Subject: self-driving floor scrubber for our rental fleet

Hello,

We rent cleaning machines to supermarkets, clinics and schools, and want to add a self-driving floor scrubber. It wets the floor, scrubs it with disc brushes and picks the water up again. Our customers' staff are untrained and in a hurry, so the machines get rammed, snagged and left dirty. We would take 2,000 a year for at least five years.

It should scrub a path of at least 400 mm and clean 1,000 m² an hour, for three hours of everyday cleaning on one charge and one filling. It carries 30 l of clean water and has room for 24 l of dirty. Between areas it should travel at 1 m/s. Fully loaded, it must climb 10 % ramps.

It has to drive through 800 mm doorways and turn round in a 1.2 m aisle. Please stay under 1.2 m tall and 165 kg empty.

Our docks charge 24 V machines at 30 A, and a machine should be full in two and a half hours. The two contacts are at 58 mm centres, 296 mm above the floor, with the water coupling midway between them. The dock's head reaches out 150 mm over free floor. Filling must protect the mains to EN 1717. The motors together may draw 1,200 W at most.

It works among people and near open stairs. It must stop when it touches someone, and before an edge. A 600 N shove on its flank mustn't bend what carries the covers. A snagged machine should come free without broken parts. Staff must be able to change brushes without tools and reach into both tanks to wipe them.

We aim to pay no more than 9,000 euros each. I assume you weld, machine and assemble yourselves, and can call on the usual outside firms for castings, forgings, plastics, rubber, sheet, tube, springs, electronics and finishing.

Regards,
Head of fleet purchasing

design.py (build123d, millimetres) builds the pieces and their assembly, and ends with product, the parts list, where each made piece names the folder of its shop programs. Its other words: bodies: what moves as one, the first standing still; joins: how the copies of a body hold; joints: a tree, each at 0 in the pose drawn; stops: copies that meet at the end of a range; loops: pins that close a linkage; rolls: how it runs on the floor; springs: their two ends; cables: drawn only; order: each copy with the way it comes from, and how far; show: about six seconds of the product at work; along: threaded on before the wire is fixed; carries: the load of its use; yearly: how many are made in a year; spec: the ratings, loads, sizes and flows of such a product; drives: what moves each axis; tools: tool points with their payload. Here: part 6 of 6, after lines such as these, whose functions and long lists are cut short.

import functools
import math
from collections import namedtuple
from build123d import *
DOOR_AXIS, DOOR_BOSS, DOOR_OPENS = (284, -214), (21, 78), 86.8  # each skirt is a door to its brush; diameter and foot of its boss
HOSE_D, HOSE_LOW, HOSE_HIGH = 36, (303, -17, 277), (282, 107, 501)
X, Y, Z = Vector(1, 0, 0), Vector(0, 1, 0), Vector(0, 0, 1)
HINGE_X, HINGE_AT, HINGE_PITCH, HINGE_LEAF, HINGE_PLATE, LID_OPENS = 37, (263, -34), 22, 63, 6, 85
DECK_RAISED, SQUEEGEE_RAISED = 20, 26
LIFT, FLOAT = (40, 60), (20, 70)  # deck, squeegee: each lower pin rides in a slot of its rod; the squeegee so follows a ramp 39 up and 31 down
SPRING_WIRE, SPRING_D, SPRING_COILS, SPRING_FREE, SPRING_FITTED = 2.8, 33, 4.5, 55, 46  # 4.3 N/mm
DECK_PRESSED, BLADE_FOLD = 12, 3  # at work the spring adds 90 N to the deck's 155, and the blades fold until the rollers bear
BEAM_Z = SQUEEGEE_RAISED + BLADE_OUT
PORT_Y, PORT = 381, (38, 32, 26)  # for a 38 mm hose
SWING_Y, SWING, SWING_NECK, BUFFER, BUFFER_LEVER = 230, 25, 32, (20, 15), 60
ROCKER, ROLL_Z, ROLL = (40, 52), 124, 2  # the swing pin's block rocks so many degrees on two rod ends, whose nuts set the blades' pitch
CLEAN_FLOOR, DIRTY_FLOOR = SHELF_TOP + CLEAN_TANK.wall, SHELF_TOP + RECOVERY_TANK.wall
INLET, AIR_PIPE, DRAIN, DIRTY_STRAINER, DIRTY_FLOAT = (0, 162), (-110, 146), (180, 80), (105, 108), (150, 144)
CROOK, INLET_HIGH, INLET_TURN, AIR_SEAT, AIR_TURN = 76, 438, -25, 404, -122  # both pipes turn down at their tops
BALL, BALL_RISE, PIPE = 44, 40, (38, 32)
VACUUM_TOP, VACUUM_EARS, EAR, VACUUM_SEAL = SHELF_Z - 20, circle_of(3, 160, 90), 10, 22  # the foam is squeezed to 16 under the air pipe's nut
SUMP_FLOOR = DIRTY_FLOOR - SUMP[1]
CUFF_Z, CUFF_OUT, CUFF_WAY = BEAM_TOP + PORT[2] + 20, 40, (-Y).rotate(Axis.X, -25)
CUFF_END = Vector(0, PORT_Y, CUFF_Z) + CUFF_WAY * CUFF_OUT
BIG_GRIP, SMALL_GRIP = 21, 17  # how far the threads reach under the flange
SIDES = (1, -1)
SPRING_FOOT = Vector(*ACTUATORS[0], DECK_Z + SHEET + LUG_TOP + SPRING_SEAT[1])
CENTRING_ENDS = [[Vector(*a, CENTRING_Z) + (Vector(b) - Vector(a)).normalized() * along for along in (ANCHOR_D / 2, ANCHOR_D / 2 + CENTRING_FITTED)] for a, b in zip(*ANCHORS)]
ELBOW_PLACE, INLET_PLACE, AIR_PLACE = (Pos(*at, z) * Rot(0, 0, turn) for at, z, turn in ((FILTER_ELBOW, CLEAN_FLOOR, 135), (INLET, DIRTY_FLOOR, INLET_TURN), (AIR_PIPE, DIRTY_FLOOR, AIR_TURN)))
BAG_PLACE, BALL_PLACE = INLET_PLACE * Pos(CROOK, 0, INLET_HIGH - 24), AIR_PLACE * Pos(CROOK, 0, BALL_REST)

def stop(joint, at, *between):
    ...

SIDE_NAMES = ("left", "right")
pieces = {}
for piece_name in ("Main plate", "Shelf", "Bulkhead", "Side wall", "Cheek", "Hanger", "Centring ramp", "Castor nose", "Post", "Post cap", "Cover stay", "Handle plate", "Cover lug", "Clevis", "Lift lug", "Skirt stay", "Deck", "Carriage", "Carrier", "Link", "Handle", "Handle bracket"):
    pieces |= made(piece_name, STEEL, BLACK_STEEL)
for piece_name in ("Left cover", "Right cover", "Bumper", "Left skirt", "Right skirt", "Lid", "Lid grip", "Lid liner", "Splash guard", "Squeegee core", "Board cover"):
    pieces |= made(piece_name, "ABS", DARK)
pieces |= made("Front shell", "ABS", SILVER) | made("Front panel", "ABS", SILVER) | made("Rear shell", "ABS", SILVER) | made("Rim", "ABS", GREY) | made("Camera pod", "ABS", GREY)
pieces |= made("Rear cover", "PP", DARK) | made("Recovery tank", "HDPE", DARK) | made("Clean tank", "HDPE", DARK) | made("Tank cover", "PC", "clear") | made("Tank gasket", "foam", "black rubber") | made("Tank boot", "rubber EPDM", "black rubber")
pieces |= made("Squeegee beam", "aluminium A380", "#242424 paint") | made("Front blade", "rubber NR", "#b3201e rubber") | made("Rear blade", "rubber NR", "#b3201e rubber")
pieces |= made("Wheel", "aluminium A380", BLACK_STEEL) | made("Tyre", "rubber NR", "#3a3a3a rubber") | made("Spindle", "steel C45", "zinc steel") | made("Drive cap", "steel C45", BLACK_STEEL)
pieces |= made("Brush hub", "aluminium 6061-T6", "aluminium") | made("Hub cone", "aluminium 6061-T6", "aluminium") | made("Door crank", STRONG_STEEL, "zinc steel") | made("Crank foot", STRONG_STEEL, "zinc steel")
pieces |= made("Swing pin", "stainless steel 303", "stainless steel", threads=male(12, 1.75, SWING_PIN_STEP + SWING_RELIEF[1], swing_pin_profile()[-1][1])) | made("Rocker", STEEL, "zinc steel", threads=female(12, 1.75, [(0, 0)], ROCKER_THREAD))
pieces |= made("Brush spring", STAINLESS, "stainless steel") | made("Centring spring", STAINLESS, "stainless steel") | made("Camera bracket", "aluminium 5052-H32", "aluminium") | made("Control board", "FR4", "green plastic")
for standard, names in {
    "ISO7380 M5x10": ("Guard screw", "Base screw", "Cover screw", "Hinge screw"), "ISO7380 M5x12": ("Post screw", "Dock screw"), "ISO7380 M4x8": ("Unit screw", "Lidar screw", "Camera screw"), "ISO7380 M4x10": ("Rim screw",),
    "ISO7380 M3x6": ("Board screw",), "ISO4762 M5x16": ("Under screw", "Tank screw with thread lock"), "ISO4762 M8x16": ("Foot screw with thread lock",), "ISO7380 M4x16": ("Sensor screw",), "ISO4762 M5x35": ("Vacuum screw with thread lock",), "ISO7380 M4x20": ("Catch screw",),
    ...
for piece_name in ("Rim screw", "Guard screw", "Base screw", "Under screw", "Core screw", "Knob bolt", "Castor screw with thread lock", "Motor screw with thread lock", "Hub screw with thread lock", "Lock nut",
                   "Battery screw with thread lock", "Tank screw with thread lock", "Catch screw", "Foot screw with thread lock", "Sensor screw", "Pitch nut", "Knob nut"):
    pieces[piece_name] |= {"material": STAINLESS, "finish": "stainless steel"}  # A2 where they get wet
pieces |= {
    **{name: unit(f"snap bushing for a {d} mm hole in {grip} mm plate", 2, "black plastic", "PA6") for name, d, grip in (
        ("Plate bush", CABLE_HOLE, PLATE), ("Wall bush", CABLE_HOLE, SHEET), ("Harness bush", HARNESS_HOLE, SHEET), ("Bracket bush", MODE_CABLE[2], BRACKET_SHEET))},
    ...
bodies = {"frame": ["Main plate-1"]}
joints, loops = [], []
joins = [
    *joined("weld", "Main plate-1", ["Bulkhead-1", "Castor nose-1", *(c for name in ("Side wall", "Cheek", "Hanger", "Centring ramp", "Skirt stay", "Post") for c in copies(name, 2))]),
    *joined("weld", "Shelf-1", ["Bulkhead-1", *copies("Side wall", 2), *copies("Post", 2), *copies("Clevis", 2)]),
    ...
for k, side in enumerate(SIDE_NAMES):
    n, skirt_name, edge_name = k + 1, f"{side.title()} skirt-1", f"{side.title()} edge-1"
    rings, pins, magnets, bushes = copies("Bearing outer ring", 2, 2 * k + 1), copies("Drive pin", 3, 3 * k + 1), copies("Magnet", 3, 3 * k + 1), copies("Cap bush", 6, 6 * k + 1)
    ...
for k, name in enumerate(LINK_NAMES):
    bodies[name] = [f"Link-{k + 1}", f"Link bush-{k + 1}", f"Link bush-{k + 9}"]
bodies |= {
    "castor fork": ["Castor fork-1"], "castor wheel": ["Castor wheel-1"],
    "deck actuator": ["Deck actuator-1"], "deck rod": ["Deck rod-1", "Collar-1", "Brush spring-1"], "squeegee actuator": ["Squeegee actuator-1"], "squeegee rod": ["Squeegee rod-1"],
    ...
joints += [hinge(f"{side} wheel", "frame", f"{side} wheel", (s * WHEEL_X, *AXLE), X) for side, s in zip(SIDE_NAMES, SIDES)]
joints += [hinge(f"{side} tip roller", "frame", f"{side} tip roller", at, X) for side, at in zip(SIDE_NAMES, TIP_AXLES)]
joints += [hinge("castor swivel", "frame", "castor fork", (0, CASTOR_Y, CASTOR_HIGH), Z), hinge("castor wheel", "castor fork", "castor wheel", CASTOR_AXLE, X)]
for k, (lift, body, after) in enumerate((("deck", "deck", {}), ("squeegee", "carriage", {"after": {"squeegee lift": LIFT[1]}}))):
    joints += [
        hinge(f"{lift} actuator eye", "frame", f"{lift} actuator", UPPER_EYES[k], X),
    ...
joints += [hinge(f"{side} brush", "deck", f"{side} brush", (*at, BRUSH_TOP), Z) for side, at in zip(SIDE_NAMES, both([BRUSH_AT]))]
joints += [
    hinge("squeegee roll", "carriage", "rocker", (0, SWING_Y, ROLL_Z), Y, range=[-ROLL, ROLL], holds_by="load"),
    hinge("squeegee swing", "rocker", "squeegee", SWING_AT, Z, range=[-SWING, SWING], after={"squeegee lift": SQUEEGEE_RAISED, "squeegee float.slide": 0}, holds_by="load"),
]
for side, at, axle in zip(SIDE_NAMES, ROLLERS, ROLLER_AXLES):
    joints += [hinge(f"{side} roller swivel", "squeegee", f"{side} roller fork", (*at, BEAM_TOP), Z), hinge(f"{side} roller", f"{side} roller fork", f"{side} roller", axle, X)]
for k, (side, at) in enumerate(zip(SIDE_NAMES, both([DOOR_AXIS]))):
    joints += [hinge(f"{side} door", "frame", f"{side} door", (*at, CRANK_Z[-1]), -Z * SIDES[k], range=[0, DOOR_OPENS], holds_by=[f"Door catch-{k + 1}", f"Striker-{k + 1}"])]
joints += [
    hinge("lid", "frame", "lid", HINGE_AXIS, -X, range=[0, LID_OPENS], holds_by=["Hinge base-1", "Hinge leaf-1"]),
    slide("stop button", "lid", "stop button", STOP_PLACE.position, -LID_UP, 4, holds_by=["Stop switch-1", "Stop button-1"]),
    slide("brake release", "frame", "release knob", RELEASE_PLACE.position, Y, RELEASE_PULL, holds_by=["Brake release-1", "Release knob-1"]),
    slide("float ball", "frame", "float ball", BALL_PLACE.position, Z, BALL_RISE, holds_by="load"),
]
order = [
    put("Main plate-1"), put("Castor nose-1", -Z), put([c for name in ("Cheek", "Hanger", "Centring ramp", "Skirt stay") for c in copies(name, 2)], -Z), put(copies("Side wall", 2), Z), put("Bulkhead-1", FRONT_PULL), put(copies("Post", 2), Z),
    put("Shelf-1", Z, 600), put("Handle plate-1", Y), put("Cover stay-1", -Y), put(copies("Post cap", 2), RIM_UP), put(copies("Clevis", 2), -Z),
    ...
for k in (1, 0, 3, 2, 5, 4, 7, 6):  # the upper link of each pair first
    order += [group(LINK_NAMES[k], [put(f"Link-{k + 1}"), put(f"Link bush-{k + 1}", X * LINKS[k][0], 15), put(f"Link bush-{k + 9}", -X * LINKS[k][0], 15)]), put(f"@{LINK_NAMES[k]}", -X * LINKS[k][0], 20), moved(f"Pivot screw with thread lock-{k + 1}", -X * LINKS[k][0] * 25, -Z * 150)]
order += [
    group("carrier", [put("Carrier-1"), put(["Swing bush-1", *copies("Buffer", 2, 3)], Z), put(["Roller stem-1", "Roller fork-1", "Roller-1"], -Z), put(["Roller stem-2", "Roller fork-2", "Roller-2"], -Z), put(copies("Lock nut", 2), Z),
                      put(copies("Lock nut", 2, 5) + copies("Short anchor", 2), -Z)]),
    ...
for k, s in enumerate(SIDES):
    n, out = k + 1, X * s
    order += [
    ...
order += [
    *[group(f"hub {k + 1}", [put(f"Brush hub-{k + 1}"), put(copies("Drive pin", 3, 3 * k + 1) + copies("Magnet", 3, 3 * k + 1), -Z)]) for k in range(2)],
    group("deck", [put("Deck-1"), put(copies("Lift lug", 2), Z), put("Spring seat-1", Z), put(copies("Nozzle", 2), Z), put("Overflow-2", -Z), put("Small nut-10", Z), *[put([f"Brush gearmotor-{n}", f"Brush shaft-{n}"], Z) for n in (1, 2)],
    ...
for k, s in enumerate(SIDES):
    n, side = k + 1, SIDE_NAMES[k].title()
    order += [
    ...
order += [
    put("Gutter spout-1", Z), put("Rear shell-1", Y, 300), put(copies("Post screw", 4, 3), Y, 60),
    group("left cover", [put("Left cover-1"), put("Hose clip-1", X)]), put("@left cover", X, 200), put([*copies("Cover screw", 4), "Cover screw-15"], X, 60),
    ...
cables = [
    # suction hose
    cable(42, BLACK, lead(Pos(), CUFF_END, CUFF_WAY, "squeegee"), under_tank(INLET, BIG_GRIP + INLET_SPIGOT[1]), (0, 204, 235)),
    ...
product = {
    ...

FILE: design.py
    "pieces": pieces,
    "bodies": bodies,
    "joins": joins,
    "joints": joints,
    "loops": loops,
    "springs": [{"copy": "Brush spring-1", "from": ["deck", list(SPRING_FOOT)], "to": ["deck rod", list(SPRING_FOOT + Z * SPRING_FITTED)]},
                *[{"copy": f"Centring spring-{n}", "from": ["carriage", list(a)], "to": ["squeegee", list(b)]} for n, (a, b) in enumerate(CENTRING_ENDS, 1)]],
    "stops": [
        *[stop(f"{lift.lower()} float.slide", at, f"{lift} rod-1", f"Clevis pin-{k + 3}") for k, lift in enumerate(("Deck", "Squeegee")) for at in (0, FLOAT[k])],
        *[stop("squeegee swing", -s * SWING, "Carrier-1", f"Buffer-{k + 1}") for k, s in enumerate(SIDES)],
        *[stop("squeegee roll", s * ROLL, "Rocker-1", "Carriage-1") for s in SIDES],
        *[stop("float ball", at, "Float ball-1", "Air pipe-1") for at in (0, BALL_RISE)],
        *[stop(f"{side} door", at, *pair) for n, side in enumerate(SIDE_NAMES, 1) for at, pair in ((0, (f"Striker-{n}", f"Door catch-{n}")), (DOOR_OPENS, (f"{side.title()} skirt-1", f"Door crank-{n}")))],
        stop("lid", 0, "Lid-1", "Rim-1"), stop("lid", LID_OPENS, "Hinge leaf-1", "Hinge base-1"),
    ],
    "rolls": {"along": [0, -1, 0], "wheels": [["left wheel", "Tyre-1"], ["right wheel", "Tyre-2"], ["castor wheel", "Castor wheel-1"]]},
    "drives": [
        *[{"joint": f"{side} wheel", "by": [f"Wheel gearmotor-{n}", f"Wheel shaft-{n}"], "rated": 14, "peak": 35, "speed": 720, "brake": True} for n, side in enumerate(SIDE_NAMES, 1)],
        *[{"joint": f"{side} brush", "by": [f"Brush gearmotor-{n}", f"Brush shaft-{n}"], "rated": 4.5, "peak": 12, "speed": 1620} for n, side in enumerate(SIDE_NAMES, 1)],
        *[{"joint": f"{lift} lift", "by": [f"{lift.title()} actuator-1", f"{lift.title()} rod-1"], "rated": 750, "peak": 1000, "speed": 10, "brake": True} for lift in ("deck", "squeegee")],
    ],
    "tools": [{"on": "Clean tank-1", "at": [0, -145, 600], "payload_kg": 30}],
    "carries": [{"on": ["Shelf-1"], "newtons": 540}],  # 30 l of clean and 24 l of dirty water, which bear on it through the tanks' floors
    "cables": cables,
    "order": order,
    "show": [
        {"move": {"deck lift": DECK_RAISED + DECK_PRESSED, "deck float.slide": DECK_PRESSED, "squeegee lift": LIFT[1], "squeegee float.slide": LIFT[1] - SQUEEGEE_RAISED}, "seconds": 1},
        {"move": {"roll": 500, "left brush": 1080, "right brush": -1080, "squeegee swing": 15}, "seconds": 2, "steady": True},
        {"move": {"roll": 750, "left brush": 1620, "right brush": -1620, "squeegee swing": 0}, "seconds": 1, "steady": True},
        {"move": {"deck lift": 0, "deck float.slide": 0, "squeegee lift": 0, "squeegee float.slide": 0}, "seconds": 0.8},
        {"move": {"lid": LID_OPENS, "left door": DOOR_OPENS}, "seconds": 1.2},
    ],
    "spec": {
        "size": [None, 700, 1070], "grams": 148000, "volts": 24, "watts": 1200, "run_hours": 3,
        "loads": [{"in": "Clean tank-1", "bar": 0.04}, {"in": "Recovery tank-1", "bar": 0.12}],  # the head of water, and the suction when the hose is blocked
        "flows": [  # the suction from squeegee to tank and on to the motor, and the drain
            {"of": "air", "bar": 0.12, "in": [0, PORT_Y, BEAM_Z + 10], "out": list(CUFF_END - CUFF_WAY * 4), "bore": 28},
            {"of": "air", "bar": 0.12, "in": [*INLET, DIRTY_FLOOR - BIG_GRIP - 18], "out": list(BAG_PLACE.position + Z * 4), "bore": 28},
            {"of": "air", "bar": 0.12, "in": list((AIR_PLACE * Pos(CROOK, 0, AIR_SEAT - 4)).position), "out": [*AIR_PIPE, VACUUM_TOP - 30], "open": {"float ball": 0}, "shut": {"float ball": BALL_RISE}, "bore": 28},
            {"of": "water", "bar": 0.04, "in": [*DRAIN, SUMP_FLOOR + 2], "out": list(HOSE_HIGH), "bore": 24},  # it runs once the hose is unclipped, uncapped and lowered
        ],
    },
}
